Households where two people get ready at the same time need a double bathroom vanity: two washbasins with mixed hot and cold water, in one floor-standing cabinet that looks like furniture. It goes into US bathrooms that keep their plumbing.

Each person wants room for towels and upright bottles, small things that come fully into view, and toothbrushes close to the bowl. A hair dryer and phones need mains power inside the cabinet. The air is humid, deck and fronts get splashed, and the floor underneath is mopped. A plumber must be able to clear the waste without lifting the deck.

The wall is given. Measured from the vanity's middle and the floor:
- 1 1/4 inch waste stubs: 370 mm to each side, 483 mm up
- 3/8 inch stop valves: 102 mm either side of each stub, 570 mm up
- 120 V socket with ground-fault protection: 580 mm to the right, 510 mm up
- Studs: 203 and 609 mm to each side

| Target | Value |
|---|---|
| Yearly volume | 500 |
| Width (60 inch class) | 1,524 mm at most |
| Reach from the wall, all closed | 700 mm at most |
| Deck height | 750 to 960 mm |
| Clear height underneath | 130 mm or more |
| Floor out of level | 10 mm |
| Heaviest lift for two fitters | 90 kg |
| Person leaning on the front edge, centred on a basin | 1,000 N |
| Goods in each compartment over 5 litres | 200 N if it moves, 150 N if fixed |
| Upright bottles | 250 mm tall |
| Tipping | None with all moving storage open and full, and a 27 kg child hanging on one front |
| Waste | Free area of a 28 mm bore; 50 mm water seal |

---

**The drains land where a partition wants to be**

The wall fixes the layout. A bowl whose drain hangs in line with its stub needs only a plain trap, so the bowls sit 740 mm apart. The deck takes the full 1,524 mm and is 597 mm deep. Under it, a case with 18 mm sides leaves 1,483 mm inside, which divides into four fronts of 367 mm with five 3 mm gaps. I put a tall door at each end for towels and bottles, and small fronts in the two middle columns.

That sets each drain behind the gap between a door and the small fronts, exactly where a partition would go. One way out is a single stack of drawers between the bowls. The bowls are 430 mm wide outside, so 310 mm remains. Less two 18 mm partitions and the 42 mm that undermount slides need, a drawer would be 232 mm wide inside, and two people would share the stack.

I move the partitions instead. Each outer one stands with its middle 45 mm inboard of the drain, which leaves 45 − 9 − 22 = 14 mm between its face and the trap's nuts. It ends 404 mm above the case's underside, 24 mm below the drain's locknut. This gives four drawers, 265 mm wide inside, two for each person. The price is a 289 mm box behind a 367 mm front.

Now nothing stands behind the gap to stop the door. An ash post, 18 x 75 mm, does that, and a 27 mm packer glues it to the partition. The post also holds up the front rail right where somebody leans: 1,000 N over the 18 x 50 mm where rail and post overlap is 1.1 MPa, which is light for ash.

Behind the top row, the bowl starts 135 mm from the case's front. A drawer there would be at most 135 − 18 − 24 = 93 mm long inside, and a dummy front would waste the space. I hang these two fronts on sprung scissor hinges that tip out 40 degrees, each with a 48 mm deep tray for toothbrushes.

The 450 mm drawers travel 450 mm, so all but the last 8 mm of their contents clears the deck. Seen from in front, that strip is in view too. Their slides end 105 mm before the back, and the hoses run in that space. The outer partitions are notched at the rear to let them cross. Each half of the back has a 450 x 230 mm opening over the stub and both valves; on the right it also takes in the socket.

**Four legs and an open floor**

A plinth would stand in mop water and close off the floor. Four round ash legs, 42 mm across and 196 mm long, stand on 7 mm levellers. The aprons between them are 50 mm high, with 2 mm bolt heads below, so 151 mm stays clear. More legs in the middle would shorten the span, but they would be two more feet to set on a bad floor.

A long apron of 20 x 50 mm can't carry the middle alone. Half of the vanity's 139 kg (estimated, without faucets and plumbing) spread over the 1,316 mm between leg axes would bend it about 8 mm. The case has to work as a box: the back is glued to sides and partitions, and the posts and centre partition tie the bottom to the top rails and the stone.

A foot that catches while the vanity is pushed loads its leg's joint: 600 N x 0.2 m is 120 N m. So each leg is housed 4 mm deep for its aprons, glued, and drawn up by two M8 hanger bolts through a brace across the corner. I estimate that the joint holds about 200 N m, still to be tested. The nuts can be tightened later.

**Keeping it upright**

With four drawers open, 4 x 200 N acts 0.239 m in front of the front feet, which makes 191 N m. A 27 kg child whose weight hangs 250 mm beyond an open front adds 265 N x 0.73 m = 194 N m. The vanity's own weight, taken at mid-depth, resists with 1,364 N x 0.266 m = 363 N m. That isn't enough for 385 N m.

So the vanity has to be screwed to the wall. Four 5 x 70 mm screws go through an ash rail into the studs, 648 mm above the floor. If they held the whole moment, each would pull 385 / 0.648 / 4 = 149 N. Behind 12.7 mm wallboard they have 33 mm in the stud, which allows each about 570 N in spruce (NDS formula).

**Wood beside water**

Solid ash sides 595 mm deep would move about 6 mm across the grain over five points of moisture (0.2 % a point), under a stone top that doesn't move. The case is therefore 18 mm ash-veneered plywood, lipped with 10 mm of solid ash at the front. The fronts have solid ash frames, where two 55 mm stiles move only about 1.1 mm, round 6 mm plywood panels that can be glued in. Ash and plywood are stained and varnished after glue-up, with glue faces left bare. How the varnish and the plywood's glue withstand damp and splashes isn't shown yet, and has to be tested.

At 500 a year I want no dedicated moulds. Sheet parts are sawn and routed, so their inside corners are round and their holes fit stock drills. Solid parts are sawn from planed strip and bored in jigs, and legs and brass knobs are turned. Drawer boxes are 12 mm plywood, dovetailed flat on the router.

I buy the rest: the 30 mm quartz top and backsplash, porcelain undermount basins, faucets, drains, traps, hinges, slides, trays, levellers, and a corded power unit with two earthed outlets, USB ports and its own ground-fault protection. Quartz needs no sealing, and an undermount bowl leaves no rim on the deck to catch water.

**Putting it together**

Partitions and posts are dowelled into the bottom, then come packers, rails, sides, corner blocks and the back. The base is glued up separately and held to the case by twelve M6 bolts into tee nuts. Slides, hinges, tip-outs and drawers follow. On site the case is levelled and screwed to the studs. The stone is laid with basins, faucets and drains already on it, the traps go in through the door bays, and the doors clip on last.

**Against the brief**

The model still has the drawer slides that, as noted below, must be replaced before release.

- Volume: sawing, routing and turning suit 500 a year. Cost is not worked out.
- Width: 1,524 mm nominal, so met only if the top is ordered with no plus tolerance. The supplier still has to agree to that.
- Reach: met, 623 mm over the door knobs.
- Deck height: met, 7 + 196 + 636 + 30 = 869 mm, and 884 mm with the feet 15 mm out.
- Clear height: met, 151 mm under the bolt heads in the aprons.
- Floor: met. The levellers give 15 mm with their nuts fully engaged.
- Heaviest lift: met by estimate, as both lifts stay under 90 kg. The stone with basins is 48 + 15 = 63 kg, or about 67 kg with its fittings. The cabinet is an estimated 65 to 75 kg. Both are to be weighed.
- Leaning: met by rating for the feet. With the storage full, the near front foot gets 842 N from the person, 341 N from the vanity and 305 N from full storage, which sits forward of mid-depth: 1,488 N in all. That would overload a leveller rated for 150 kg, or 1,471 N, by 1 %, and the same load nearer the corner would exceed it further. So the levellers are rated for 250 kg, or 2,453 N: even with the person at the corner and the full drawers pulled out, the foot gets about 1,163 + 341 + 305 + 350 = 2,159 N. The 350 N is 800 x 0.45 / 0.515 / 2, as front and rear feet stand 0.515 m apart. The sag of the middle span is still to be measured, and the stress in the 147 mm strip of stone in front of each bowl to be worked out.
- Goods: met by rating for the drawers (20 kg of goods and an estimated 4 kg of drawer, on 30 kg a slide pair) and shelves (37.5 N on each 15 kg pin). The whole cabinet is still to be loaded.
- Bottles: met. Under the bowl, clear of the drain, 294 mm remains above the shelf in its highest position.
- Tipping: met by calculation, only with the wall screws fitted. Holding the child is missed. At the front ends of the slides, a full drawer and the child make 48 + 194 = 242 N m, while the 30 kg that a pair is rated for, spread over the drawer, makes 294 x 0.239 = 70 N m. So the drawer may be damaged, and drop the child. Before release it needs slides for 242 / 0.239 = 1,013 N, or 103 kg a pair. Undermount slides end at about 70 kg, so another type has to be found, and its screws and the narrower drawer worked out. Then it must be load-tested fully open with 200 + 265 = 465 N, the child's part hanging on the front. The hinges of doors and tip-outs must be worked out for the child as well.
- Water seal: met, 37.5 + 20.5 = 58 mm.
- Waste area: met. A 28 mm bore has 616 mm². Pipe and trap have a 29 mm bore, or 661 mm², but in a standard drain with a push-button stopper the cross bar and stopper guide would leave only the area of a 26 mm bore. So I buy one that is bored 32 mm wide round the guide, which leaves 804 - 96 - 37 = 671 mm² free. It may cost more.
- Clearing the waste: met. Two slip nuts free the trap through the door bay.
- Wall fittings: met. The tailpiece sits 32 mm deep in the trap's 55 mm socket, so a stub up to 23 mm higher can still be reached.
- Mains power: met for one hair dryer at a time, with phones on USB. The unit behind the right door has two outlets and two USB ports, on 15 A in all.

design.py (build123d, millimetres) builds the pieces and their assembly, and ends with product, the parts list, where each made piece names the folder of its shop programs. Its other words: bodies: what moves as one, the first standing still; joins: how the copies of a body hold; joints: a tree, each at 0 in the pose drawn; stops: copies that meet at the end of a range; loops: pins that close a linkage; springs: their two ends; cables: drawn only; order: each copy with the way it comes from, and how far; show: about six seconds of the product at work; stands: false if it is held, hung or bolted down; mounted: what a wall, door or bench holds; carries: the load of its use; yearly: how many are made in a year; spec: the ratings, loads, sizes and flows of such a product. Part 1 of 2:

FILE: design.py
"""Double bathroom vanity: an ash case on legs with two doors, four drawers, two tip-outs and a quartz top."""
from math import radians, sqrt, tan

from build123d import *


# Stock and fits
T = 18  # case plywood, rails and frames
THIN = 6  # back, panels and drawer bottoms
FIT = 0.2  # room for glue
SLOT = THIN + FIT
DOWEL_D, DOWEL_L, DOWEL_IN = 8, 40, 11  # DOWEL_IN: its length in the face of a board
SMALL, LARGE = 3.5, 4  # wood screws
PILOT, PILOT_DEPTH = {SMALL: 2.5, LARGE: 2.8}, 15

# Fronts
GAP, FRONT_W, FRONT_H = 3, 367, 196
COLUMN, ROW = FRONT_W + GAP, FRONT_H + GAP
DOOR_H = 3 * ROW - GAP
STILE, RAIL, BREAK = 55, 45, 1  # BREAK: eased edge round the panel
DOOR_R, SMALL_R = 55, 35
HORN = 2  # land where an arch runs out on its stile
GROOVE, TENON, TENON_H, TENON_R = 10, 9.5, 40, 5.5
OPENING = FRONT_W - 2 * STILE
FIX_X, FIX_Z = 146, (-32, 32)  # screws in a tip-out's stiles, from its middle
ARCH_SCREWS, ARCH_DROP = (-80, 80), 24  # screws of a drawer box or a tray in the top rail
KNOB_D, KNOB_L, STEM_D, STEM_L, KNOB_RIM = 23, 28, 10, 14, 22
KNOB_TAP, KNOB_DRILL, KNOB_HOLE = 13, 17, 4.5  # M4
WASHER, PAD = 0.5, 70  # wave washer that takes up the wood's shrinkage; pad between a panel and its drawer box
KNOB_DROP = FRONT_H / 2

# Case: y from its front, z from its underside
HALF, CASE_H, CASE_D = 2 * COLUMN + GAP / 2, DOOR_H + 2 * GAP + 2 * T, 595
CASE_Z, FRONT_Z = 203, T + GAP
BACK_Y, REBATE, LIP = CASE_D - THIN, 10, 10
TOP_RAIL, RAIL_DOWELS, RAIL_SCREW = 70, (22, 54), 45
HANG_Z, HANG_H, HANG_DOWELS, NOTCH_R = 460, 70, (-20, 20), 6
# 5 mm screws against tipping, under the bowls where a driver reaches them; drawn for studs at 16 inch centres, and the rail can be bored anywhere else
WALL_SCREWS, WALL_Z, WALL_HOLE = (-609, -203, 203, 609), 445, 5.5
BOTTOM_DOWELS, PARTITION_DOWELS, POST_DOWELS = (42, 202, 394, 554), (84, 276, 532), (40, 75)
POST_X, PARTITION_Y = (-COLUMN, 0, COLUMN), T + 2  # behind the fronts and their bumpers
POST_D, PACKER_T, PACKER_D = 75, 27, 40
OUTER_X, OUTER_TOP = COLUMN - T - PACKER_T, 404  # the outer partitions stand inboard of the drains and end under the bowls
BLOCK, EAR, EAR_L, BLOCK_R = 90, 22, 34, 6  # corner blocks
BLOCK_SCREW = BLOCK - EAR_L / 2
BACK_SCREWS, BACK_ROWS = (60, 375, 690), (T / 2, HANG_Z + 15, CASE_H - T / 2)
BACK_X = (FIT, HALF + REBATE - 0.5)
WASTE_Z, VALVE_X, VALVE_Y, VALVE_Z = 483, 102, CASE_D - 55, 570
PIPE_X, PIPE_Y, PIPE_Z, PIPE_R = (210, 660), 490, (190, 420), 20  # room for it, and for a wall socket, in back and outer partitions
PIN_D, PIN_Y, PIN_Z = 5, (137, 543), (54, 86, 118, 150)  # 32 mm system holes
SEAT_W, SEAT_L, SEAT_DEPTH = 6, 7, 4  # the pins lie in seats under the shelf, which keep it from sliding
SHELF_W, SHELF_D, SHELF_Y, SHELF_Z = HALF - OUTER_X - T / 2 - 4, 480, sum(PIN_Y) / 2, PIN_Z[2] + PIN_D / 2 - SEAT_DEPTH
POWER_Y, POWER_Z, POWER_H, POWER_SCREWS, PLUG_H = 160, 420, 108, (-64, 64), 27

# Base
FOOT_H, FOOT_AF = 7, 17  # a leveller's hexagon stands wholly under its leg, where a spanner gets on it
LEG_D, LEG_L, LEG_R, LEG_X, LEG_Y = 42, CASE_Z - FOOT_H, 1.5, 658, CASE_D / 2 - 40
APRON_T, APRON_H, APRON_R, HOUSING = 20, 50, 3, 17  # HOUSING: its floor, from the leg's axis
# Two M8 hanger bolts draw each leg onto its aprons, through a brace across the corner; sizes from the leg's axis
BRACE_Y, BRACE_Z, BRACE_EAR, BRACE_REACH, BRACE_SCREW, BRACE_R = (30, 52), (-13, -38), 14, 74, 62, 11
HANGER_L, HANGER_IN, HANGER_WOOD, HANGER_M8, HANGER_PILOT, HANGER_HOLE, HANGER_WASHER = 80, 33, 40, 32, 6, 9, 2
BOLT_X, BOLT_Y, BOLT_L, BOLT_THREAD, BOLT_HOLE = (-560, -185, 185, 560), (-150, 150), 70, 30, 7  # M6
NUT_HOLE, NUT_L, NUT_T = 8, 10.7, 1.3  # tee nut M6 x 12
FOOT_BORE, FOOT_SUNK, FOOT_HOLE, FOOT_DEPTH = 27, 2, 12, 34  # for the leveller's M10 nut
FOOT_STUD, FOOT_TURNS, BUSH_L, BUSH_T = 30, 21, 11.4, 1.6

# Cup hinges: standard 35 mm bore with screws 48 apart, plate screws 32 apart
CUP_D, CUP_DEPTH, CUP_X, CUP_Z = 35, 13, 22.5, (90 - DOOR_H / 2, DOOR_H / 2 - 90)
CUP_SCREW_X, CUP_SCREWS, PLATE_Y, PLATE_SCREWS = CUP_X + 6, (-24, 24), T + 37, (-16, 16)
PIVOT_X, PIVOT_Y, NECK, DOOR_OPEN = 16, 8, 3, 110
RIB_Y, RIB_H = (40, 72), 6  # the rib on a mounting plate that the arm clips onto
STEEL = 2  # plates of hinges and slides

# Drawer boxes to the Blum Tandem pattern of undermount slides: 42 narrower inside than the bay, bottom 13 up,
# rear notches 35 wide, 6 mm hook holes 7 from the side and 11 over the notch, slide screws 37 + n x 32 behind the front
BAY, WALL, RECESS = OUTER_X - T, 12, 13
BOX_W, BOX_L, BOX_H, BOX_Z, BOX_GROOVE = BAY - 42 + 2 * WALL, 450, 170, 14, 5
BOX_OFF = (COLUMN - OUTER_X) / 2  # a box lies so far inboard of its front's middle
TAIL_D, TAIL_L, TAIL_ANGLE, TAIL_IN, TAIL_FIT = 14, 8, 8, 4.5, 0.1  # dovetails
TAIL_T, TAIL_R, TAIL_MOUTH = 5.5, 1.6, 1.5  # the tails are rebated and cut flat; a chamfer on each socket clears their round roots
TAIL_NECK = TAIL_D - 2 * TAIL_L * tan(radians(TAIL_ANGLE))
TAIL_PITCH = TAIL_D + TAIL_NECK
TAILS = [40 + k * TAIL_PITCH for k in range(5)]
SHOULDER = BOX_L / 2 - WALL
SLIDE_L, SLIDE_Y, SLIDE_Z = 450, T + WALL + 2, BOX_Z + RECESS
SLIDE_SCREWS = {hand: [T + 37 + 32 * n - SLIDE_Y for n in holes] for hand, holes in ((1, (0, 6, 11)), (-1, (1, 7, 12)))}  # left and right miss each other
SLIDE_SCREW_Z = 10
RUNNER_X, RUNNER_W, NOTCH_W, HOOK_D, HOOK_Z = 36, 22, 35, 6, 11
TRACK, NOTCH_X, HOOK_X = BAY / 2 - RUNNER_X, BOX_W / 2 - WALL - NOTCH_W / 2, BOX_W / 2 - WALL - 7
CLIP_SCREWS, CLIP_T, BARB_Y = (36, 54), 7, 30  # from the runner's middle
DIVIDER_H, DIVIDER_L, DIVIDER_W = 60, BOX_L - 2 * WALL - 2, BOX_W - 2 * WALL - 2

# Tip-outs on scissor hinges: two links turn the front 40 degrees about its lower front edge; y and z from that edge
SHORT_LINK, LONG_LINK = ((64, 41), (45, 10)), ((48, 114), (28, 30))  # rivet in the plate, rivet in the arm
LINK_W, LINK_T, RIVET, LINK_SWING = 9, 1.5, 4, 51.5  # LINK_SWING: of the short link
SHORT_X, LONG_X, ARM_X = (STEEL + 0.2 + k * (LINK_T + 0.2) for k in range(3))
SPRING_X, SPRING_D, SPRING_WIRE, SPRING_POST = 11.5, 6, 0.8, (88, 49)  # it passes over centre, and holds the front shut or open
TIP_BAY, TIP_SCREW_Y, TIP_SCREW_Z, TIP_BUMPER_Z = COLUMN - T, {1: 58, -1: 72}, (62, 104), 160

# Top and plumbing
TOP_W, TOP_D, TOP_T, SPLASH_H, EASE = 1524, 597, 30, 100, 2
TOP_Z = CASE_Z + CASE_H
BASIN_Y, BASIN_W, BASIN_D, BASIN_R = 280, 410, 270, 20
BASIN_H, CHINA, RIM, BOSS, DRAIN_HOLE = 175, 10, 25, 20, 45
DRAIN_Y, FALL = 35, 8  # the floor falls to a drain behind its middle
BRACKET_X, BRACKET_Y = BASIN_W / 2 + RIM + 8, (-80, 80)
FAUCET_Y, FAUCET_D, FAUCET_H, SEAM_Z, SPOUT_Z, SPOUT_D = 490, 46, 153, 118, 85, 22
LEVER_LIFT, LEVER_SWING = 25, 100  # those of a 35 mm ceramic cartridge
FAUCET_HOLE, SHANK_D, WASTE_D, STOPPER_LIFT = 35, 32, 32, 7  # standard deck hole and 1 1/4 inch waste
SHANK_L, HOSE_X, WASTE_BORE, WASTE_THREAD, DRAIN_BODY, DRAIN_L = 65, 7, 29, 38, 70, 200
GUIDE_BORE, GUIDE_DEPTH = 32, 30  # a drain is bored wider round its stopper's guide, which would choke it
RING_R, RING_CORD, RING_GROOVE = 23, 2, 1.5  # O-ring 44 x 2 under a faucet
FLANGE_D, FLANGE_T, SEAT_GASKET, NUT_GASKET, SQUEEZED = 62, 2, 2, 4, 0.8  # a drain's gaskets are pressed to 0.8 of their thickness
STOPPER_SEAL = 2
# Standard 1 1/4 inch P-trap; heights from the middle of its J-bend's curve
TRAP_R, TRAP_INLET, TRAP_OUTLET, TRAP_ARM, ARM_R = 35, 70, 16, 52, 28
TRAP_SLIDE, ARM_IN, SLIP_THREAD, SLIP_WASHER = 55, 14, 10, 4  # depths of the sockets, and the slip joints
ARM_L, ARM_FALL = CASE_D + 25 - BASIN_Y - DRAIN_Y - 2 * TRAP_R, 5  # it runs 25 into the wall's fitting

X, Y, Z = Vector(1, 0, 0), Vector(0, 1, 0), Vector(0, 0, 1)
UP = (Align.CENTER, Align.CENTER, Align.MIN)
DOWN = (Align.CENTER, Align.CENTER, Align.MAX)
HANDS = (-1, 1)


def seats(out, *axes):
    """A grid of places for holes or fasteners, from x, y and z values; their z axes point along `out`."""
    xs, ys, zs = (a if isinstance(a, (tuple, list)) else [a] for a in axes)
    return [Plane((x, y, z), z_dir=out).location for x in xs for y in ys for z in zs]


def block(x, y, z, mode=Mode.ADD):
    """A box between two values on each axis."""
    with Locations(tuple(sum(a) / 2 for a in (x, y, z))):
        Box(*(abs(a[1] - a[0]) for a in (x, y, z)), mode=mode)


def both(size):
    return -size, size


def bore(places, d, depth=None):
    with Locations(*places):
        Hole(d / 2, depth)


def countersink(places, screw, depth):
    with Locations(*places):
        CounterSinkHole(screw / 2 + 0.25, screw, depth, counter_sink_angle=90)


def handed(part, hand):
    return part if hand > 0 else mirror(part, Plane.YZ)


BLOCK_SEATS = seats(Y, BLOCK_SCREW, EAR, 0) + seats(X, EAR, BLOCK_SCREW, 0)
BOLT_SEATS = (seats(-Z, BOLT_X, [CASE_D / 2 + y for y in both(LEG_Y)], -APRON_H)
              + seats(-Z, both(LEG_X), [CASE_D / 2 + y for y in BOLT_Y], -APRON_H))
BACK_PILOTS = [hand * x for hand in HANDS for x in BACK_SCREWS]
DIAGONAL = Rot(Z=-45)  # from a leg to its brace
HANGER_SEATS = [DIAGONAL * seat for seat in seats(Y, 0, LEG_D / 2, BRACE_Z)]
BRACE_SEATS = [DIAGONAL.inverse() * seat for seat in seats(Y, BRACE_SCREW, APRON_T / 2 + BRACE_EAR, BRACE_Z) + seats(X, APRON_T / 2 + BRACE_EAR, BRACE_SCREW, BRACE_Z)]
FRONT_SEATS = {hand: seats(Y, [hand * BOX_OFF + x for x in ARCH_SCREWS], 0, FRONT_H - ARCH_DROP - BOX_Z) for hand in HANDS}
PLATE_SEATS = seats(X, STEEL, PLATE_Y, PLATE_SCREWS)
CUP_SEATS = seats(Y, GAP + CUP_SCREW_X, T + STEEL, CUP_SCREWS)
SIDE_DOWELS = ([(y, T / 2) for y in BOTTOM_DOWELS] + [(y, CASE_H - T / 2) for y in (*RAIL_DOWELS, *[BACK_Y - y for y in RAIL_DOWELS])]
               + [(BACK_Y - T / 2, HANG_Z + z) for z in HANG_DOWELS])
STONE_INSERTS = [(c + x, BASIN_Y + y) for c in both(COLUMN) for x in both(BRACKET_X) for y in BRACKET_Y]


# ---- Case: ash-veneered plywood, lipped in solid ash at the front; the veneer tape on shelves and partitions is not drawn
# Case, base, fronts and boxes are each glued up, sanded flush and their edges eased before they are sprayed

def make_side(hand):
    """Origin on the inner face; hand 1 is the right side."""
    blocks = (TOP_RAIL + BLOCK_SCREW, BACK_Y - TOP_RAIL - BLOCK_SCREW)
    plates = [CASE_H / 2 + cup + z for cup in CUP_Z for z in PLATE_SCREWS]
    with BuildPart() as side:
        block((0, T), (LIP, CASE_D), (0, CASE_H))
        block((0, REBATE), (BACK_Y, CASE_D), (0, CASE_H), Mode.SUBTRACT)
        bore([seat for y, z in SIDE_DOWELS for seat in seats(-X, 0, y, z)], DOWEL_D, DOWEL_IN + 1)
        bore(seats(-X, 0, PIN_Y, PIN_Z), PIN_D, 10)
        bore(seats(-X, 0, blocks, CASE_H - T / 2), PILOT[LARGE], PILOT_DEPTH)
        bore(seats(-X, 0, PLATE_Y, plates), PILOT[SMALL], PILOT_DEPTH)
        if hand > 0:
            bore(seats(-X, 0, POWER_Y, [POWER_Z + z for z in POWER_SCREWS]), PILOT[SMALL], PILOT_DEPTH)
    return handed(side.part, hand)


def make_lipping(length):
    with BuildPart() as lipping:
        block(both(length / 2), (0, LIP), both(T / 2))
    return lipping.part


def end_dowels(ys, zs):
    for hand in HANDS:
        bore(seats(hand * X, hand * HALF, ys, zs), DOWEL_D, DOWEL_L - DOWEL_IN + 1)


def make_bottom():
    with BuildPart() as bottom:
        block(both(HALF), (LIP, BACK_Y), (0, T))
        end_dowels(BOTTOM_DOWELS, T / 2)
        bore(seats(Z, (-OUTER_X, 0, OUTER_X), PARTITION_DOWELS, T) + seats(Z, both(COLUMN), POST_DOWELS, T), DOWEL_D, DOWEL_IN + 1)
        bore(BOLT_SEATS, NUT_HOLE)
        bore(seats(Y, BACK_PILOTS, BACK_Y, BACK_ROWS[0]), PILOT[SMALL], PILOT_DEPTH)
    return bottom.part


def make_top_rail(rear):
    """Origin in the upper outer edge."""
    with BuildPart() as rail:
        block(both(HALF), (0, TOP_RAIL), (-T, 0))
        end_dowels(RAIL_DOWELS, -T / 2)
        countersink(seats(Z, 0 if rear else POST_X, RAIL_SCREW, 0), LARGE, T)
        bore(seats(Y, both(HALF - BLOCK_SCREW), TOP_RAIL, -T / 2), PILOT[LARGE], PILOT_DEPTH)
        if rear:
            bore(seats(-Y, BACK_PILOTS, 0, BACK_ROWS[2] - CASE_H), PILOT[SMALL], PILOT_DEPTH)
    return rail.part


def make_hanging_rail():
    with BuildPart() as rail:
        block(both(HALF), (-T, 0), both(HANG_H / 2))
        end_dowels(-T / 2, HANG_DOWELS)
        countersink(seats(Y, 0, 0, 0), LARGE, T)
        bore(seats(Y, BACK_PILOTS, 0, BACK_ROWS[1] - HANG_Z), PILOT[SMALL], PILOT_DEPTH)
        countersink(seats(-Y, WALL_SCREWS, -T, WALL_Z - HANG_Z), 5, T)
    return rail.part


def tip_pilots():
    for hand in HANDS:
        bore(seats(X, 0, TIP_SCREW_Y[hand], [FRONT_Z + 2 * ROW + z for z in TIP_SCREW_Z]), PILOT[SMALL], T)


def make_partition(outer):
    """Bored through, so that either face takes slides, hinges or shelf pins."""
    top = OUTER_TOP if outer else CASE_H - T
    with BuildPart() as partition:
        with BuildSketch(Plane.YZ):
            Polygon((PARTITION_Y, T), (BACK_Y, T), (BACK_Y, top), (PARTITION_Y, top), align=None)
            if outer:
                with Locations((BACK_Y, top)):  # room for the pipes
                    RectangleRounded(2 * (BACK_Y - PIPE_Y), 2 * (top - PIPE_Z[0]), PIPE_R, mode=Mode.SUBTRACT)
            else:
                with Locations((BACK_Y, HANG_Z)):
                    RectangleRounded(2 * T, HANG_H + 2 * NOTCH_R, NOTCH_R, mode=Mode.SUBTRACT)
        extrude(amount=T / 2, both=True)
        for hand in HANDS:
            bore(seats(X, 0, [SLIDE_Y + y for y in SLIDE_SCREWS[hand]], [FRONT_Z + r * ROW + SLIDE_Z + SLIDE_SCREW_Z for r in (0, 1)]), PILOT[SMALL], T)
        bore(seats(-Z, 0, PARTITION_DOWELS, T), DOWEL_D, DOWEL_L - DOWEL_IN + 1)
        if outer:
            bore(seats(X, 0, PIN_Y, PIN_Z), PIN_D, T)
        else:
            tip_pilots()
            bore(seats(Z, 0, (RAIL_SCREW, BACK_Y - RAIL_SCREW), top) + seats(Y, 0, BACK_Y - T, HANG_Z), PILOT[LARGE], 28)
    return partition.part


def make_post():
    """It stands behind the gap between door and drawers, stops the door and carries a tip-out's hinge."""
    with BuildPart() as post:
        block(both(T / 2), (PARTITION_Y, PARTITION_Y + POST_D), (T, CASE_H - T))
        tip_pilots()
        bore(seats(-Z, 0, POST_DOWELS, T), DOWEL_D, DOWEL_L - DOWEL_IN + 1)
        bore(seats(Z, 0, RAIL_SCREW, CASE_H - T), PILOT[LARGE], 28)
    return post.part


def make_packer():
    """It ties an outer partition to its post."""
    with BuildPart() as packer:
        block(both(PACKER_T / 2), (PARTITION_Y, PARTITION_Y + PACKER_D), (T, OUTER_TOP))
    return packer.part


def make_corner_block():
    step = BLOCK - EAR_L
    with BuildPart() as corner:
        with BuildSketch():
            Polygon((0, 0), (BLOCK, 0), (BLOCK, EAR), (step, EAR), (EAR, step), (EAR, BLOCK), (0, BLOCK), align=None)
            fillet([v for v in vertices() if step in (round(v.X), round(v.Y))], BLOCK_R)
        extrude(amount=T / 2, both=True)
        countersink(BLOCK_SEATS, LARGE, EAR)
    return corner.part


def make_back(hand):
    """One half; the two meet on the centre partition."""
    with BuildPart() as back:
        block(BACK_X, (-THIN, 0), (0, CASE_H))
        with BuildSketch(Plane.XZ), Locations((sum(PIPE_X) / 2, sum(PIPE_Z) / 2)):
            RectangleRounded(PIPE_X[1] - PIPE_X[0], PIPE_Z[1] - PIPE_Z[0], PIPE_R)
        extrude(amount=THIN, mode=Mode.SUBTRACT)
        countersink(seats(Y, BACK_SCREWS, 0, BACK_ROWS), SMALL, THIN)
        bore(seats(Y, WALL_SCREWS[2:], 0, WALL_Z), WALL_HOLE)
    return handed(back.part, hand)


def make_shelf():
    with BuildPart() as shelf:
        Box(SHELF_W, SHELF_D, T, align=UP)
        with BuildSketch(), GridLocations(SHELF_W, PIN_Y[1] - PIN_Y[0], 2, 2):
            SlotCenterToCenter(2 * SEAT_L, SEAT_W)
        extrude(amount=SEAT_DEPTH, mode=Mode.SUBTRACT)
    return shelf.part


# ---- Base

def make_leg():
    """Origin in the top; the aprons are housed toward +x and +y."""
    with BuildPart() as leg:
        Cylinder(LEG_D / 2, LEG_L, align=DOWN)
        fillet(leg.edges().sort_by(Axis.Z)[0], LEG_R)
        bore(seats(-Z, 0, 0, -LEG_L), FOOT_BORE, FOOT_SUNK)
        bore(seats(-Z, 0, 0, -LEG_L), FOOT_HOLE, FOOT_DEPTH)
        for out in (X, Y):
            with BuildSketch(Plane(out * HOUSING, x_dir=Z, z_dir=out)):
                RectangleRounded(2 * APRON_H + FIT, APRON_T + FIT, APRON_R + FIT / 2)
            extrude(amount=LEG_D / 2, mode=Mode.SUBTRACT)
        bore(HANGER_SEATS, HANGER_PILOT, HANGER_IN + 2)
    return leg.part


def make_apron(reach, bolts):
    """reach: from its middle to the axes of its legs; +y is its inner face."""
    with BuildPart() as apron:
        with BuildSketch(Plane.YZ):
            RectangleRounded(APRON_T, APRON_H, APRON_R, align=(Align.CENTER, Align.MAX))
        extrude(amount=reach - HOUSING, both=True)
        bore(seats(Y, both(reach - BRACE_SCREW), APRON_T / 2, BRACE_Z), PILOT[LARGE], APRON_T - 3)
        bore(seats(-Z, bolts, 0, -APRON_H), BOLT_HOLE)
    return apron.part


def brace_outline():
    """Corners from the outer face round to it again; origin on the leg's axis, y across the corner."""
    face, seat = APRON_T / 2, APRON_T / 2 + BRACE_EAR
    ear = [((BRACE_REACH - y) / sqrt(2), (BRACE_REACH + y) / sqrt(2)) for y in (face, seat)]
    half = [(BRACE_Y[0] - face * sqrt(2), BRACE_Y[0]), *ear, (BRACE_Y[1] - seat * sqrt(2), BRACE_Y[1])]
    return half + [(-x, y) for x, y in half[::-1]]


def make_brace():
    with BuildPart() as brace:
        with BuildSketch():
            Polygon(*brace_outline(), align=None)
            fillet(vertices().group_by(Axis.Y)[1], BRACE_R)
        extrude(amount=-APRON_H)
        bore(seats(Y, 0, BRACE_Y[1], BRACE_Z), HANGER_HOLE)
        countersink(BRACE_SEATS, LARGE, BRACE_EAR)
    return brace.part

# ---- Fronts: y from the middle of their thickness

def make_stile(kind):
    """kind: hinge, knob, drawer or tip-out. Origin in the middle of the grooved edge."""
    half = (DOOR_H if kind in ("hinge", "knob") else FRONT_H) / 2
    with BuildPart() as stile:
        block((0, STILE), both(T / 2), both(half))
        chamfer(edges().filter_by(Axis.Z).group_by(Axis.X)[0], BREAK)
        block((0, GROOVE), both(SLOT / 2), both(half), Mode.SUBTRACT)
        if kind == "hinge":
            bore(seats(Y, STILE - CUP_X, T / 2, CUP_Z), CUP_D, CUP_DEPTH)
            bore(seats(Y, STILE - CUP_SCREW_X, T / 2, [cup + z for cup in CUP_Z for z in CUP_SCREWS]), PILOT[SMALL], PILOT_DEPTH)
        elif kind == "knob":
            bore(seats(Y, STILE / 2, T / 2, half - KNOB_DROP), KNOB_HOLE)
        elif kind == "tip-out":
            bore(seats(Y, FIX_X - OPENING / 2, T / 2, FIX_Z), PILOT[SMALL], PILOT_DEPTH)
    return stile.part


def cut_cheeks():
    for hand in HANDS:
        for face in HANDS:
            block((hand * OPENING / 2, hand * FRONT_W / 2), (face * THIN / 2, face * T), both(FRONT_H), Mode.SUBTRACT)


def make_bottom_rail():
    with BuildPart() as rail:
        block(both(OPENING / 2 + TENON), both(T / 2), (0, RAIL))
        chamfer(edges().filter_by(Axis.X).group_by(Axis.Z)[-1], BREAK)
        cut_cheeks()
        block(both(FRONT_W / 2), both(SLOT / 2), (RAIL - GROOVE, RAIL), Mode.SUBTRACT)
    return rail.part

def arch_height(r):
    return RAIL + r - sqrt(r ** 2 - (r - HORN) ** 2)


def make_arch(r):
    """A front's top rail; origin in its top edge."""
    hang = (Align.CENTER, Align.MAX)
    with BuildPart() as rail:
        with BuildSketch(Plane.XZ):
            Rectangle(OPENING, arch_height(r), align=hang)
            Rectangle(OPENING + 2 * TENON, TENON_H, align=hang)
            fillet(vertices().group_by(Axis.Y)[1].sort_by(Axis.X)[1:3], TENON_R)
            with Locations((0, -RAIL)):
                RectangleRounded(OPENING, DOOR_H, r, align=hang, mode=Mode.SUBTRACT)
        extrude(amount=T / 2, both=True)
        chamfer([e for e in edges().filter_by(Plane.XZ) if e.center().Z < BREAK - RAIL and abs(e.center().X) < OPENING / 2 - HORN], BREAK)
        cut_cheeks()
        with BuildSketch(Plane.XZ), Locations((0, GROOVE - RAIL)):
            RectangleRounded(OPENING + 2 * GROOVE, DOOR_H, r + GROOVE, align=hang)
        extrude(amount=SLOT / 2, both=True, mode=Mode.SUBTRACT)
        if r == SMALL_R:
            bore(seats(Y, ARCH_SCREWS, T / 2, -ARCH_DROP), PILOT[SMALL], PILOT_DEPTH)
    return rail.part


def make_panel(height, r):
    """Ash-veneered, its grain upright; height and r are those of its front."""
    with BuildPart() as panel:
        with BuildSketch(Plane.XZ):
            Rectangle(OPENING + 2 * TENON, height - 2 * (RAIL - TENON))
            fillet(vertices().group_by(Axis.Y)[-1], r + TENON)
        extrude(amount=THIN / 2, both=True)
        if height == FRONT_H:
            bore(seats(Y, 0, 0, 0), KNOB_HOLE)
    return panel.part


def make_pad():
    """It fills the recess behind a drawer's panel, so that the knob's screw clamps the front to the box."""
    with BuildPart() as pad:
        block(both(PAD / 2), (THIN / 2, T / 2), both(PAD / 2))
        bore(seats(Y, 0, 0, 0), KNOB_HOLE)
    return pad.part


def knob_profile():
    with BuildSketch() as profile:
        with BuildLine():
            Polyline((0, KNOB_L), (0, 0), (STEM_D / 2, 0), (STEM_D / 2, STEM_L), (KNOB_D / 2 + 1, KNOB_RIM))
            TangentArc((0, KNOB_L), (KNOB_D / 2 + 1, KNOB_RIM), tangent=X)
        make_face()
        fillet(vertices().sort_by(Axis.X)[-1], 2.5)
        fillet(vertices().sort_by_distance((STEM_D / 2, STEM_L))[0], 5)
    return profile.sketch


def make_knob():
    with BuildPart() as knob:
        with BuildSketch(Plane.XZ):
            add(knob_profile())
        revolve(axis=Axis.Z)
        bore(seats(-Z, 0, 0, 0), 4, KNOB_TAP)
        bore(seats(-Z, 0, 0, 0), 3.3, KNOB_DRILL)
    return knob.part


# ---- Drawer boxes

def dovetail_socket():
    """A half-blind socket along z, rounded toward +y as the cutters leave it."""
    with BuildPart() as socket:
        with BuildSketch(Plane.XZ):
            Polygon((0, 0), (TAIL_NECK / 2, 0), (TAIL_D / 2, TAIL_L), (0, TAIL_L), align=None)
            Polygon((0, 0), (TAIL_NECK / 2 + TAIL_MOUTH, 0), (0, TAIL_NECK / 2 + TAIL_MOUTH), align=None)
        revolve(axis=Axis.Z, revolution_arc=180)
        extrude(faces().filter_by(Plane.XZ), TAIL_IN, dir=-Y)
    return socket.part


def tails(end):
    """Corners (y, z) of the tails on one end of a side, from the bottom up."""
    flank = ((SHOULDER, TAIL_NECK / 2 - TAIL_FIT), (SHOULDER + TAIL_L, TAIL_D / 2 - TAIL_FIT))
    return [(end * y, z + hand * half) for z in TAILS for hand in HANDS for y, half in flank[::-hand]]


def make_drawer_side():
    """Origin in the middle of the lower outer edge."""
    with BuildPart() as side:
        with BuildSketch(Plane.YZ):
            Polygon((SHOULDER, 0), *tails(1), (SHOULDER, BOX_H), (-SHOULDER, BOX_H), *tails(-1)[::-1], (-SHOULDER, 0), align=None)
            fillet([v for v in vertices() if round(abs(v.X)) == SHOULDER and 0 < v.Y < BOX_H], TAIL_R)
        extrude(amount=TAIL_T)
        block((TAIL_T, WALL), both(SHOULDER), (0, BOX_H))
        block((WALL - BOX_GROOVE, WALL), both(BOX_L), (RECESS, RECESS + SLOT), Mode.SUBTRACT)
    return side.part


def make_drawer_end(column=0):
    """The box's back, or its front for the left (-1) or right (1) column; origin in the middle of the lower inner edge, the wood toward -y."""
    with BuildPart() as end:
        block(both(BOX_W / 2), (-WALL, 0), (0, BOX_H))
        with Locations(*[Plane((hand * (BOX_W / 2 - TAIL_IN), 0, z), x_dir=hand * Z, z_dir=-Y) for hand in HANDS for z in TAILS]):
            add(dovetail_socket(), mode=Mode.SUBTRACT)
        with BuildSketch(Plane.XZ), Locations((0, RECESS + SLOT / 2)):
            SlotOverall(BOX_W - 2 * (WALL - BOX_GROOVE) + SLOT, SLOT)
        extrude(amount=BOX_GROOVE, mode=Mode.SUBTRACT)
        if not column:
            with BuildSketch(Plane.XZ), Locations(*[(x, 0) for x in both(NOTCH_X)]):
                RectangleRounded(NOTCH_W, 2 * RECESS, NOTCH_R / 2)
            extrude(amount=WALL, mode=Mode.SUBTRACT)
            bore(seats(Y, both(HOOK_X), 0, RECESS + HOOK_Z), HOOK_D)
        else:
            countersink(FRONT_SEATS[column], SMALL, WALL)
            bore(seats(Y, column * BOX_OFF, 0, FRONT_H / 2 - BOX_Z), KNOB_HOLE)
            bore(seats(Y, [hand * (TRACK - x) for hand in HANDS for x in CLIP_SCREWS], 0, RECESS / 2), PILOT[SMALL], 10)
    return end.part


def make_drawer_bottom():
    with BuildPart() as bottom:
        Box(BOX_W - 2 * (WALL - BOX_GROOVE) - 1, BOX_L - 2 * (WALL - BOX_GROOVE) - 1, THIN, align=UP)
    return bottom.part


def make_divider(length):
    """A strip of the organiser, halved at its thirds."""
    with BuildPart() as strip:
        with BuildSketch(Plane.XZ):
            Rectangle(length, DIVIDER_H)
            with Locations(*[(x, DIVIDER_H / 2) for x in both(length / 6)]):
                SlotCenterToCenter(DIVIDER_H, SLOT, rotation=90, mode=Mode.SUBTRACT)
        extrude(amount=THIN / 2, both=True)
    return strip.part


# ---- Bought fittings

def make_hinge_plate():
    """For the left door: x from the side's inner face, y from the case's front."""
    with BuildPart() as plate:
        with BuildSketch(Plane.YZ), Locations((PLATE_Y, 0)):
            SlotOverall(46, 14, rotation=90)
            Rectangle(38, 16)
        extrude(amount=STEEL)
        countersink(PLATE_SEATS, SMALL, STEEL)
        block((STEEL, RIB_H), RIB_Y, both(2))
        block((RIB_H - STEEL, RIB_H), RIB_Y, both(4))
    return plate.part


def make_hinge_arm():  # the links, spring and damper inside the hinge are drawn as one pin
    rear = RIB_Y[1] + 8
    with BuildPart() as arm:
        with BuildSketch():
            Polygon((STEEL, 36), (15, 36), (34, 22), (34, PIVOT_Y + NECK), (PIVOT_X, PIVOT_Y + NECK), (PIVOT_X, PIVOT_Y - 1),
                    (38, PIVOT_Y - 1), (38, 26), (15, 46), (STEEL, 46), align=None)
            with Locations((PIVOT_X, PIVOT_Y)):
                Circle(1.7)
                Circle(1.03, mode=Mode.SUBTRACT)
        extrude(amount=5, both=True)
        block((STEEL, 15), (36, RIB_Y[1]), both(6))
        block((STEEL, RIB_H), RIB_Y, both(2.05), Mode.SUBTRACT)
        block((RIB_H - STEEL - 0.05, RIB_H + 3), RIB_Y, both(4.05), Mode.SUBTRACT)
        with BuildSketch():  # sprung latch, which drops behind the plate's rib
            Polygon((RIB_H, RIB_Y[0]), (RIB_H + 0.8, RIB_Y[0]), (RIB_H + 0.8, rear), (RIB_H, rear), (RIB_H - 0.6, RIB_Y[1] + 1),
                    (RIB_H - 0.6, RIB_Y[1]), (RIB_H, RIB_Y[1]), align=None)
        extrude(amount=3, both=True)
        with Locations(*seats(X, 15, (51, 65), 0)):  # screws that set the door's gap and depth
            Cylinder(3.2, 1.6, align=UP)
    return arm.part


def make_hinge_cup():
    with BuildPart() as cup:
        with BuildSketch(Plane.XZ.offset(-T)):
            with Locations((GAP + CUP_X, 0)):
                Circle(CUP_D / 2 + 1.2)
            with Locations((GAP + CUP_SCREW_X, 0)):
                SlotOverall(62, 13, rotation=90)
        extrude(amount=-STEEL)
        with Locations(*seats(Y, GAP + CUP_X, T + STEEL, 0)):
            Cylinder(CUP_D / 2 - 0.2, CUP_DEPTH + STEEL - 0.5, align=DOWN)
            Hole(CUP_D / 2 - 0.7, CUP_DEPTH + STEEL - 1.1)
        countersink(CUP_SEATS, SMALL, STEEL)
        for end in HANDS:
            block((PIVOT_X - 5.5, PIVOT_X + 4), (T - CUP_DEPTH + 1, T), (end * 5.1, end * 7))
        with Locations(Pos(PIVOT_X, PIVOT_Y) * Rot(Z=DOOR_OPEN)):
            Cylinder(1, 14)
            block((3, 20), (0, NECK), both(5.1), Mode.SUBTRACT)  # seat in the rim, which stops the arm
    return cup.part


def make_cabinet_rail(hand):  # a slide's rollers, end tabs and soft closer are left off
    """Hand 1 is a drawer's left slide: x from the partition, z from the underside of the drawer's bottom."""
    with BuildPart() as rail:
        block((0, STEEL), (0, SLIDE_L), (-26, 20))  # flange
        block((0, RUNNER_X), (0, SLIDE_L), (-26, -24))
        block((RUNNER_X - 2, RUNNER_X + 2), (0, SLIDE_L), (-26, -14))
        block((RUNNER_X - 6, RUNNER_X + 6), (0, SLIDE_L), (-14, -7))  # track
        block((RUNNER_X - 8, RUNNER_X), (SLIDE_L, SLIDE_L + STEEL), (-26, -4))  # rear stop
        countersink(seats(X, STEEL, SLIDE_SCREWS[hand], SLIDE_SCREW_Z), SMALL, STEEL)
    return handed(rail.part, hand)


def make_middle_rail():
    with BuildPart() as rail:
        block(both(9), (0, SLIDE_L), (-17, -3))
        block(both(6.1), (0, SLIDE_L), (-14.1, -6.9), Mode.SUBTRACT)
        block(both(3), (0, SLIDE_L), (-17, -14), Mode.SUBTRACT)
    return rail.part


def make_drawer_rail(hand):
    hook = T + BOX_L - SLIDE_Y
    with BuildPart() as rail:
        block(both(RUNNER_W / 2), (0, SLIDE_L), (-19, 0))
        block(both(9.1), (0, SLIDE_L), (-17.1, -2.9), Mode.SUBTRACT)
        block(both(5), (0, SLIDE_L), (-19, -17), Mode.SUBTRACT)
        block(both(RUNNER_W), (BARB_Y, BARB_Y + 8), (-RECESS + 1, -4), Mode.SUBTRACT)  # windows for the clip's barb
        block(both(9), (-1.5, 0), (-16, 0))  # takes the middle rail home
        block((-RUNNER_W / 2, 0), (hook, hook + STEEL), (0, HOOK_Z + 6))
        with Locations(*seats(-Y, TRACK - HOOK_X, hook, HOOK_Z)):
            Cylinder(HOOK_D / 2 - 0.5, 9, align=UP)
    return handed(rail.part, hand)


def make_clip():  # its levers that set the drawer's height and side are left off
    """x from the runner's middle, y from the box's front."""
    side, barb = RUNNER_W / 2 + 0.1, BARB_Y + SLIDE_Y - T - WALL + 0.5
    with BuildPart() as clip:
        block((side, CLIP_SCREWS[1] + 8), (0, CLIP_T), both(5.5))
        block((side, side + 2), (0, barb + 8), both(5.5))
        block((side, side + 16), (barb + 6, barb + 8), both(5.5))  # release handle
        with BuildSketch():
            Polygon((side, barb), (side, barb + 5), (side - 0.8, barb + 1), (side - 0.8, barb), align=None)
        extrude(amount=2, both=True)
        countersink(seats(Y, CLIP_SCREWS, CLIP_T, 0), SMALL, CLIP_T)
    return clip.part


def stud(at, d, x):
    """A round pin along x, between two values."""
    with Locations(*seats(X, x[0], *at)):
        Cylinder(d / 2, x[1] - x[0], align=UP)


def rivet(at, x, link):
    """A shouldered rivet that spans x, with a neck for the link whose face lies at `link`."""
    for d, span in ((RIVET, x), (LINK_W - 2, (x[0], link - 0.1)), (LINK_W - 2, (link + LINK_T + 0.1, x[1]))):
        stud(at, d, span)


def spring_post(at, x):
    stud(at, RIVET, (x, SPRING_X + 1))
    stud(at, RIVET + 2, (SPRING_X + 1, SPRING_X + 2))


def make_tip_plate(hand):
    """Hand 1 is a tip-out's left hinge: x from the partition, y and z from the front's lower edge."""
    root, tip = map(Vector, SHORT_LINK)
    way = (tip - root).normalized().rotate(Axis.Z, -LINK_SWING)
    stop = root + way * 16 + way.cross(Z) * (LINK_W + RIVET) / 2
    with BuildPart() as plate:
        with BuildSketch(Plane.YZ):
            Polygon((42, 40), (60, 33), (94, 41), (94, 57), (80, 122), (42, 122), align=None)
        extrude(amount=STEEL)
        countersink(seats(X, STEEL, TIP_SCREW_Y[hand], TIP_SCREW_Z), SMALL, STEEL)
        for link, x in ((SHORT_LINK, SHORT_X), (LONG_LINK, LONG_X)):
            rivet(link[0], (STEEL, x + LINK_T + 1), x)
        stud((stop.X, stop.Y), RIVET, (STEEL, SHORT_X + LINK_T))  # the short link opens against it
        spring_post(SPRING_POST, STEEL)
    return handed(plate.part, hand)


def make_link(ends):
    with BuildPart() as link:
        with BuildSketch(Plane.YZ):
            SlotCenterPoint((Vector(ends[0]) + Vector(ends[1])) / 2, ends[1], LINK_W)
            with Locations(*ends):
                Circle(RIVET / 2 + 0.04, mode=Mode.SUBTRACT)
        extrude(amount=LINK_T / 2, both=True)
    return link.part


def make_tip_arm(hand):
    """A flange on the front, and a web that the links are riveted to."""
    low, high = (FRONT_H / 2 + z for z in both(FIX_Z[1] + 10))
    with BuildPart() as arm:
        with BuildSketch(Plane.YZ.offset(ARM_X)):
            Polygon((T, 4), (51, 4), (51, 15), (35, 36), (28, high), (T, high), align=None)
        extrude(amount=STEEL)
        block((ARM_X, TIP_BAY / 2 - FIX_X + 8), (T, T + STEEL), (low, high))
        countersink(seats(Y, TIP_BAY / 2 - FIX_X, T + STEEL, [FRONT_H / 2 + z for z in FIX_Z]), SMALL, STEEL)
        for link, x in ((SHORT_LINK, SHORT_X), (LONG_LINK, LONG_X)):
            rivet(link[1], (x - 1, ARM_X), x)
        spring_post(SHORT_LINK[1], ARM_X)
    return handed(arm.part, hand)


def make_tip_spring():
    """Along z from the middle of one eye to the middle of the other."""
    length, eye = (Vector(SPRING_POST) - Vector(SHORT_LINK[1])).length, RIVET / 2 + SPRING_WIRE
    with BuildPart() as spring:
        with BuildSketch(Plane.XY.offset(eye + 1)):
            Circle(SPRING_D / 2)
            Circle(SPRING_D / 2 - SPRING_WIRE, mode=Mode.SUBTRACT)
        extrude(amount=length - 2 * (eye + 1))
        with BuildSketch(Plane.YZ), Locations((0, length / 2)):
            SlotCenterToCenter(length, 2 * eye, rotation=90)
            SlotCenterToCenter(length, RIVET, rotation=90, mode=Mode.SUBTRACT)
        extrude(amount=SPRING_WIRE / 2, both=True)
    return spring.part


def make_tray():
    """Origin between its screws, on the front's back."""
    with BuildPart() as tray:
        block(both(135), (0, 48), (-110, -30))
        fillet(edges().filter_by(Axis.Z).group_by(Axis.Y)[-1], 12)
        offset(amount=-STEEL, openings=faces().sort_by(Axis.Z)[-1])
        block(both(135), (0, STEEL), (-30, 10))
        countersink(seats(Y, ARCH_SCREWS, STEEL, 0), SMALL, STEEL)
    return tray.part


def make_power_unit():
    with BuildPart() as unit:
        block((-STEEL, 0), both(22), both(POWER_SCREWS[1] + 8))
        block((-32, 0), both(22), both(POWER_H / 2))
        for z in both(30):  # NEMA 5-15R sockets
            for y, slot in zip(both(6.35), (7, 8.7)):  # live and neutral
                block((-32, -13), (y - 1, y + 1), (z + 4 - slot / 2, z + 4 + slot / 2), Mode.SUBTRACT)
            bore(seats(-X, -32, 0, z - 8), 5.2, 22)
        for y in both(8):  # USB ports
            block((-32, -22), (y - 2.5, y + 2.5), both(6.3), Mode.SUBTRACT)
        countersink(seats(-X, -STEEL, 0, POWER_SCREWS), SMALL, STEEL)
    return unit.part


def make_plug():
    """NEMA 5-15P, lying on its side; the cord leaves at the origin, toward -y."""
    with BuildPart() as plug:
        block(both(13), (20, 46), both(PLUG_H / 2))
        fillet(edges().filter_by(Axis.Y), 6)
        for x in both(6.35):
            block((x - 0.75, x + 0.75), (46, 63.5), (2, 8.35))
        for y, z, d, length in ((0, 0, 13, 20), (46, -6.7, 4.75, 20.6)):  # bend relief, earth pin
            with Locations(*seats(Y, 0, y, z)):
                Cylinder(d / 2, length, align=UP)
    return plug.part


# ---- Bought top and plumbing, as they are sold

def make_top():
    with BuildPart() as top:
        block(both(TOP_W / 2), (CASE_D - TOP_D, CASE_D), (0, TOP_T))
        fillet(edges().filter_by(Axis.Z).group_by(Axis.Y)[0], EASE + 1)
        with BuildSketch(), Locations(*[(x, BASIN_Y) for x in both(COLUMN)]):
            RectangleRounded(BASIN_W, BASIN_D, BASIN_R)
        extrude(amount=TOP_T, mode=Mode.SUBTRACT)
        fillet(edges().group_by(Axis.Z)[-1].sort_by(Axis.Y)[:-1], EASE)
        bore(seats(Z, both(COLUMN), FAUCET_Y, TOP_T), FAUCET_HOLE)
        bore([Pos(x, y) * Rot(X=180) for x, y in STONE_INSERTS], 5, 16)  # bonded M5 inserts are drawn as threads in the stone
    return top.part


def make_backsplash():
    with BuildPart() as splash:
        block(both(TOP_W / 2), (-TOP_T, 0), (0, SPLASH_H))
        fillet(edges().group_by(Axis.Z)[-1], EASE)
    return splash.part


def bowl(wall):
    """The room in a basin, grown by `wall`."""
    depth = BASIN_H - CHINA - FALL + wall
    with BuildPart() as room:
        with BuildSketch():
            RectangleRounded(BASIN_W + 2 * wall, BASIN_D + 2 * wall, BASIN_R + wall)
        extrude(amount=-depth)
        fillet(edges().group_by(Axis.Z)[0], BASIN_R + wall - 2)
        with BuildSketch(Plane.XY.offset(-depth)):
            RectangleRounded(BASIN_W - 2 * BASIN_R, BASIN_D - 2 * BASIN_R, BASIN_R)
        with BuildSketch(Plane.XY.offset(-depth - FALL)), Locations((0, DRAIN_Y)):
            RectangleRounded(FLANGE_D + 12, FLANGE_D + 12, FLANGE_D / 2)
        loft(ruled=True)
    return room.part


def make_basin():
    """Origin in the rim's top; an overflow channel runs down the front to the drain."""
    front = -BASIN_D / 2 - CHINA
    with BuildPart() as basin:
        add(bowl(CHINA))
        with BuildSketch():
            RectangleRounded(BASIN_W + 2 * RIM, BASIN_D + 2 * RIM, BASIN_R + RIM)
        extrude(amount=-CHINA)
        block(both(16), (front - 14, DRAIN_Y), (-BASIN_H - BOSS, 0))
        with Locations((0, DRAIN_Y)):
            Cylinder(35, BASIN_H + BOSS, align=DOWN)
        add(bowl(0), mode=Mode.SUBTRACT)
        block(both(10), (front - 8, front), (-BASIN_H - 12, -24), Mode.SUBTRACT)
        block(both(10), (front - 8, DRAIN_Y), (-BASIN_H - 12, -BASIN_H - 2), Mode.SUBTRACT)
        bore(seats(Y, 0, -BASIN_D / 2, -36), 18, CHINA + 2)
        bore(seats(Z, 0, DRAIN_Y, CHINA - BASIN_H), FLANGE_D + 2, FLANGE_T + SQUEEZED * SEAT_GASKET)
        bore(seats(Z, 0, DRAIN_Y, 0), DRAIN_HOLE)
    return basin.part


def make_bracket():
    with BuildPart() as bracket:
        block(both(20), both(12), (-CHINA - 3, -CHINA))
        block((17, 20), both(12), (-CHINA, 0))
        bore(seats(Z, 0, 0, 0), 5.5)
    return bracket.part

def make_faucet():
    """Origin on the deck."""
    with BuildPart() as faucet:
        Cylinder(FAUCET_D / 2, SEAM_Z, align=UP)
        Cylinder(FAUCET_D / 2 + 3, 5, align=UP)
        Cylinder(SHANK_D / 2, SHANK_L, align=DOWN)
        with BuildSketch():
            Circle(RING_R + 1.3)
            Circle(RING_R - 1.3, mode=Mode.SUBTRACT)
        extrude(amount=RING_GROOVE, mode=Mode.SUBTRACT)
        bore(seats(Z, 0, 0, SEAM_Z), 40.1, 12)
        with BuildLine(Plane.YZ) as spout:
            FilletPolyline((0, SPOUT_Z), (-90, SPOUT_Z), (-110, SPOUT_Z - 20), radius=30)
        with BuildSketch(Plane.XZ), Locations((0, SPOUT_Z)):
            Circle(SPOUT_D / 2)
        sweep(path=spout.line)
        waterway = Wire(spout.edges()).trim(0.08, 0.97)  # with the bores to and from the cartridge
        with BuildSketch(Plane(waterway @ 0, z_dir=-Y)):
            Circle(7)
        sweep(path=waterway, mode=Mode.SUBTRACT)
        bore(seats(Z, 0, -12, SEAM_Z), 8, SEAM_Z - SPOUT_Z)
        bore(seats(Z, both(HOSE_X), 0, SEAM_Z), 7)
        with Locations(Plane(spout.line @ 1, z_dir=spout.line % 1)):  # aerator
            Hole(SPOUT_D / 2 - 2, 1.5)
            with PolarLocations(5.5, 6):
                Hole(1.5, 5)
    return faucet.part


def make_cartridge():  # only its cap is drawn, without the ceramic discs
    with BuildPart() as dome:
        Sphere(20, arc_size1=0, align=UP)
        Cylinder(20, 12, align=DOWN)
    return dome.part


def make_lever():
    """Origin in the middle of the cartridge's dome."""
    with BuildPart() as lever:
        with Locations((0, 0, 2)):
            Cylinder(FAUCET_D / 2, FAUCET_H - SEAM_Z - 2, align=UP)
        fillet(edges().sort_by(Axis.Z)[-1], 1.5)
        split(bisect_by=Plane.XY.rotated((LEVER_LIFT, 0, 0)))  # room to lift
        with Locations(*seats(-Y, 0, 0, FAUCET_H - SEAM_Z - 8)):
            Cylinder(4.5, 80, align=UP)
        Sphere(20.05, mode=Mode.SUBTRACT)
    return lever.part


def make_backnut(flange, thread):
    with BuildPart() as nut:
        Cylinder(flange / 2, 3, align=DOWN)
        with BuildSketch():
            RegularPolygon(thread / 2 + 2, 6, major_radius=False)
        extrude(amount=-10)
        Hole(thread / 2)
    return nut.part

def make_drain():
    """Origin in the basin's floor; a threaded body, and a plain tailpiece for the trap to slide on."""
    with BuildPart() as drain:
        for d, length in ((FLANGE_D, FLANGE_T), (DRAIN_HOLE - 1, 6), (WASTE_THREAD, DRAIN_BODY), (WASTE_D, DRAIN_L)):
            Cylinder(d / 2, length, align=DOWN)
        Hole(WASTE_BORE / 2)
        Hole(GUIDE_BORE / 2, GUIDE_DEPTH)
        bore(seats(Y, 0, 0, -CHINA - 7), 10)  # lets the overflow in
        block(both(WASTE_THREAD / 2 - 1), both(1.5), (-24, -12))
        with Locations((0, 0, -12)):
            Cylinder(4.5, 12, align=DOWN)
        Hole(2.55)
    return drain.part


def make_stopper():  # its push latch is left off
    with BuildPart() as stopper:
        Cylinder(27, 4, align=UP)
        fillet(edges().sort_by(Axis.Z)[-1], 3)
        Cylinder(2.5, 30, align=DOWN)
    return stopper.part


def make_j_bend():
    """Origin on the drain's axis, level with the middle of its curve; it holds 58 mm of water."""
    with BuildPart() as bend:
        with BuildSketch():
            Circle(WASTE_D / 2)
            Circle(WASTE_BORE / 2, mode=Mode.SUBTRACT)
        revolve(axis=Axis((0, TRAP_R, 0), X), revolution_arc=180)
        for y, top, depth in ((0, TRAP_INLET, TRAP_SLIDE), (2 * TRAP_R, TRAP_OUTLET, ARM_IN)):
            r = WASTE_D / 2 + 0.1
            with Locations((0, y)):
                add(turned((WASTE_BORE / 2, 0), (WASTE_THREAD / 2, 0), (WASTE_THREAD / 2, top), (r + 1.4, top), (r, top - SLIP_WASHER),
                           (r, top - depth), (WASTE_BORE / 2, top - depth)))
    return bend.part


def make_wall_arm():
    """Origin over the J-bend's outlet, about which it swivels."""
    with BuildPart() as arm:
        with BuildLine(Plane.YZ) as run:
            FilletPolyline((0, TRAP_OUTLET - ARM_IN), (0, TRAP_ARM), (ARM_L, TRAP_ARM - ARM_FALL), radius=ARM_R)
        with BuildSketch(Plane.XY.offset(TRAP_OUTLET - ARM_IN)):
            Circle(WASTE_D / 2)
            Circle(WASTE_BORE / 2, mode=Mode.SUBTRACT)
        sweep(path=run.line)
    return arm.part


def make_slip_nut():
    """Origin in the socket's mouth, as is its washer's."""
    r = WASTE_THREAD / 2
    return turned((r, -SLIP_THREAD), (r + 3, -SLIP_THREAD), (r + 3, 4.5), (WASTE_D / 2 + 0.3, 4.5), (WASTE_D / 2 + 0.3, 2), (r, 2))


def make_slip_washer():
    r = WASTE_D / 2 - 0.1
    return turned((r, -SLIP_WASHER), (r + 0.3, -SLIP_WASHER), (r + 1.8, 0), (r + 2.4, 0), (r + 2.4, 2.3), (r, 2.3))


def make_nut_gasket():
    """Its cone is wedged into the basin's hole, and closes on the drain's plain land."""
    r = WASTE_THREAD / 2 - 0.5
    return turned((r, 0), (FLANGE_D / 2, 0), (FLANGE_D / 2, NUT_GASKET), (DRAIN_HOLE / 2 + 0.4, NUT_GASKET), (r + 2, NUT_GASKET + 6), (r, NUT_GASKET + 6))


# ---- Bought fasteners

def turned(*outline):
    """A round part from the corners (r, z) of its half section."""
    with BuildPart() as part:
        with BuildSketch(Plane.XZ):
            Polygon(*outline, align=None)
        revolve(axis=Axis.Z)
    return part.part


def make_wood_screw(d, length):
    return turned((0, 0), (d, 0), (d / 2, -d / 2), (d / 2, 1.2 * d - length), (0.15, -length), (0, -length))


def make_screw(d, length, head_d, head_h):
    return turned((0, head_h), (0.3 * head_d, head_h), (head_d / 2, 0.45 * head_h), (head_d / 2, 0), (d / 2, 0), (d / 2, -length), (0, -length))


def make_bolt():
    return turned((0, 2), (5.7, 2), (7.25, 1.1), (7.25, 0), (3, 0), (3, -BOLT_L), (0, -BOLT_L))


def make_hanger_bolt():
    """Origin in its point."""
    return turned((0, 0), (1.5, 0), (4, 6), (4, HANGER_L), (0, HANGER_L))


def make_nut():
    with BuildPart() as nut:
        with BuildSketch():
            RegularPolygon(6.5, 6, major_radius=False)
            Circle(4, mode=Mode.SUBTRACT)
        extrude(amount=6.8)
    return nut.part


def make_flanged_nut(m, barrel, length, flange, thickness):
    """Origin under the flange, which the load presses into the wood."""
    return turned((m / 2, thickness), (flange / 2, thickness), (flange / 2, 0), (barrel / 2, 0), (barrel / 2, -length), (m / 2, -length))


def make_leveller():  # the nylon pad under its head is drawn as part of it
    with BuildPart() as foot:
        with BuildSketch():
            RegularPolygon(FOOT_AF / 2, 6, major_radius=False)
        extrude(amount=-FOOT_H)
        Cylinder(5, FOOT_STUD, align=UP)
    return foot.part


def make_washer(d, hole, thickness):
    return turned((hole / 2, 0), (d / 2, 0), (d / 2, thickness), (hole / 2, thickness))


def make_o_ring():
    with BuildPart() as ring:
        Torus(RING_R, RING_CORD / 2)
    return ring.part


def make_dowel():
    r, half = DOWEL_D / 2 - 0.025, DOWEL_L / 2
    return turned((0, half), (r - 1, half), (r, half - 1), (r, 1 - half), (r - 1, -half), (0, -half))


def make_pin():
    return turned((0, 8.5), (2.5, 8.5), (2.5, 1.5), (3.5, 1.5), (3.5, 0), (2.5, 0), (2.5, -7.5), (0, -7.5))


def make_bumper():
    return turned((0, 0), (4, 0), (3.35, -2), (0, -2))


# ---- Places

CASE, STONE, ABOUT, OVER = Pos(Z=CASE_Z), Pos(Z=TOP_Z), Rot(Z=180), Rot(Y=180)
QUARTERS = [Rot(Z=90 * k) for k in range(4)]
CORNERS = ((-1, -1), (1, -1), (1, 1), (-1, 1))
RAILS = [CASE * Pos(Z=CASE_H), CASE * Pos(0, BACK_Y, CASE_H) * ABOUT]
BLOCKS = [CASE * Pos(i * HALF, BACK_Y / 2 + j * (BACK_Y / 2 - TOP_RAIL), CASE_H - T / 2) * q for (i, j), q in zip(CORNERS, QUARTERS)]
SHELF_WALLS = ((-HALF, X), (-OUTER_X - T / 2, -X), (OUTER_X + T / 2, X), (HALF, -X))
LEGS = [CASE * Pos(i * LEG_X, CASE_D / 2 + j * LEG_Y) * q for (i, j), q in zip(CORNERS, QUARTERS)]
BRACES = [leg * DIAGONAL for leg in LEGS]
SMALLS = [CASE * Pos(x, T / 2, FRONT_Z + r * ROW + FRONT_H / 2) for r in range(3) for x in both(COLUMN / 2)]  # four drawers, two tip-outs
DOORS = [CASE * Pos(x, T / 2, CASE_H / 2) for x in both(1.5 * COLUMN)]
DOOR_KNOBS = [door * Pos(-hand * (OPENING + STILE) / 2, 0, DOOR_H / 2 - KNOB_DROP) for door, hand in zip(DOORS, HANDS)]
HINGES = [CASE * Pos(hand * HALF, 0, CASE_H / 2 + z) * turn for hand, turn in zip(HANDS, (Rot(), OVER)) for z in CUP_Z]
FEET = [front * Pos(0, -T / 2, -FRONT_H / 2) for front in SMALLS]  # middle of each small front's lower edge
BAYS = [foot * Pos(-column * BOX_OFF) for foot, column in zip(FEET, HANDS * 2)]
BOXES = [bay * Pos(0, T + BOX_L / 2, BOX_Z) for bay in BAYS]
BOX_END = Pos(Y=WALL - BOX_L / 2)
SLIDES = {hand: [bay * Pos(-hand * BAY / 2, SLIDE_Y, SLIDE_Z) for bay in BAYS] for hand in HANDS}
SLIDE_SEATS = [SLIDES[h][k] * s for k in range(4) for h in (1, -1) for s in seats(h * X, h * STEEL, SLIDE_SCREWS[h], SLIDE_SCREW_Z)]
RUNNERS = [SLIDES[hand][k] * Pos(hand * RUNNER_X) for k in range(4) for hand in (1, -1)]
CLIPS = [runner * Pos(0, T + WALL - SLIDE_Y, -RECESS / 2) * turn for runner, turn in zip(RUNNERS, (Rot(), OVER) * 4)]
TIPS = {hand: [foot * Pos(-hand * TIP_BAY / 2) for foot in FEET[4:]] for hand in HANDS}
TIP_SEATS = [TIPS[h][k] * s for k in range(2) for h in (1, -1) for s in seats(h * X, h * STEEL, TIP_SCREW_Y[h], TIP_SCREW_Z)]
TIP_HINGES = [(TIPS[hand][k], hand) for k in range(2) for hand in (1, -1)]
TIP_SPRING = Plane((0, *SPRING_POST), x_dir=X, z_dir=Vector(0, *SHORT_LINK[1]) - Vector(0, *SPRING_POST)).location
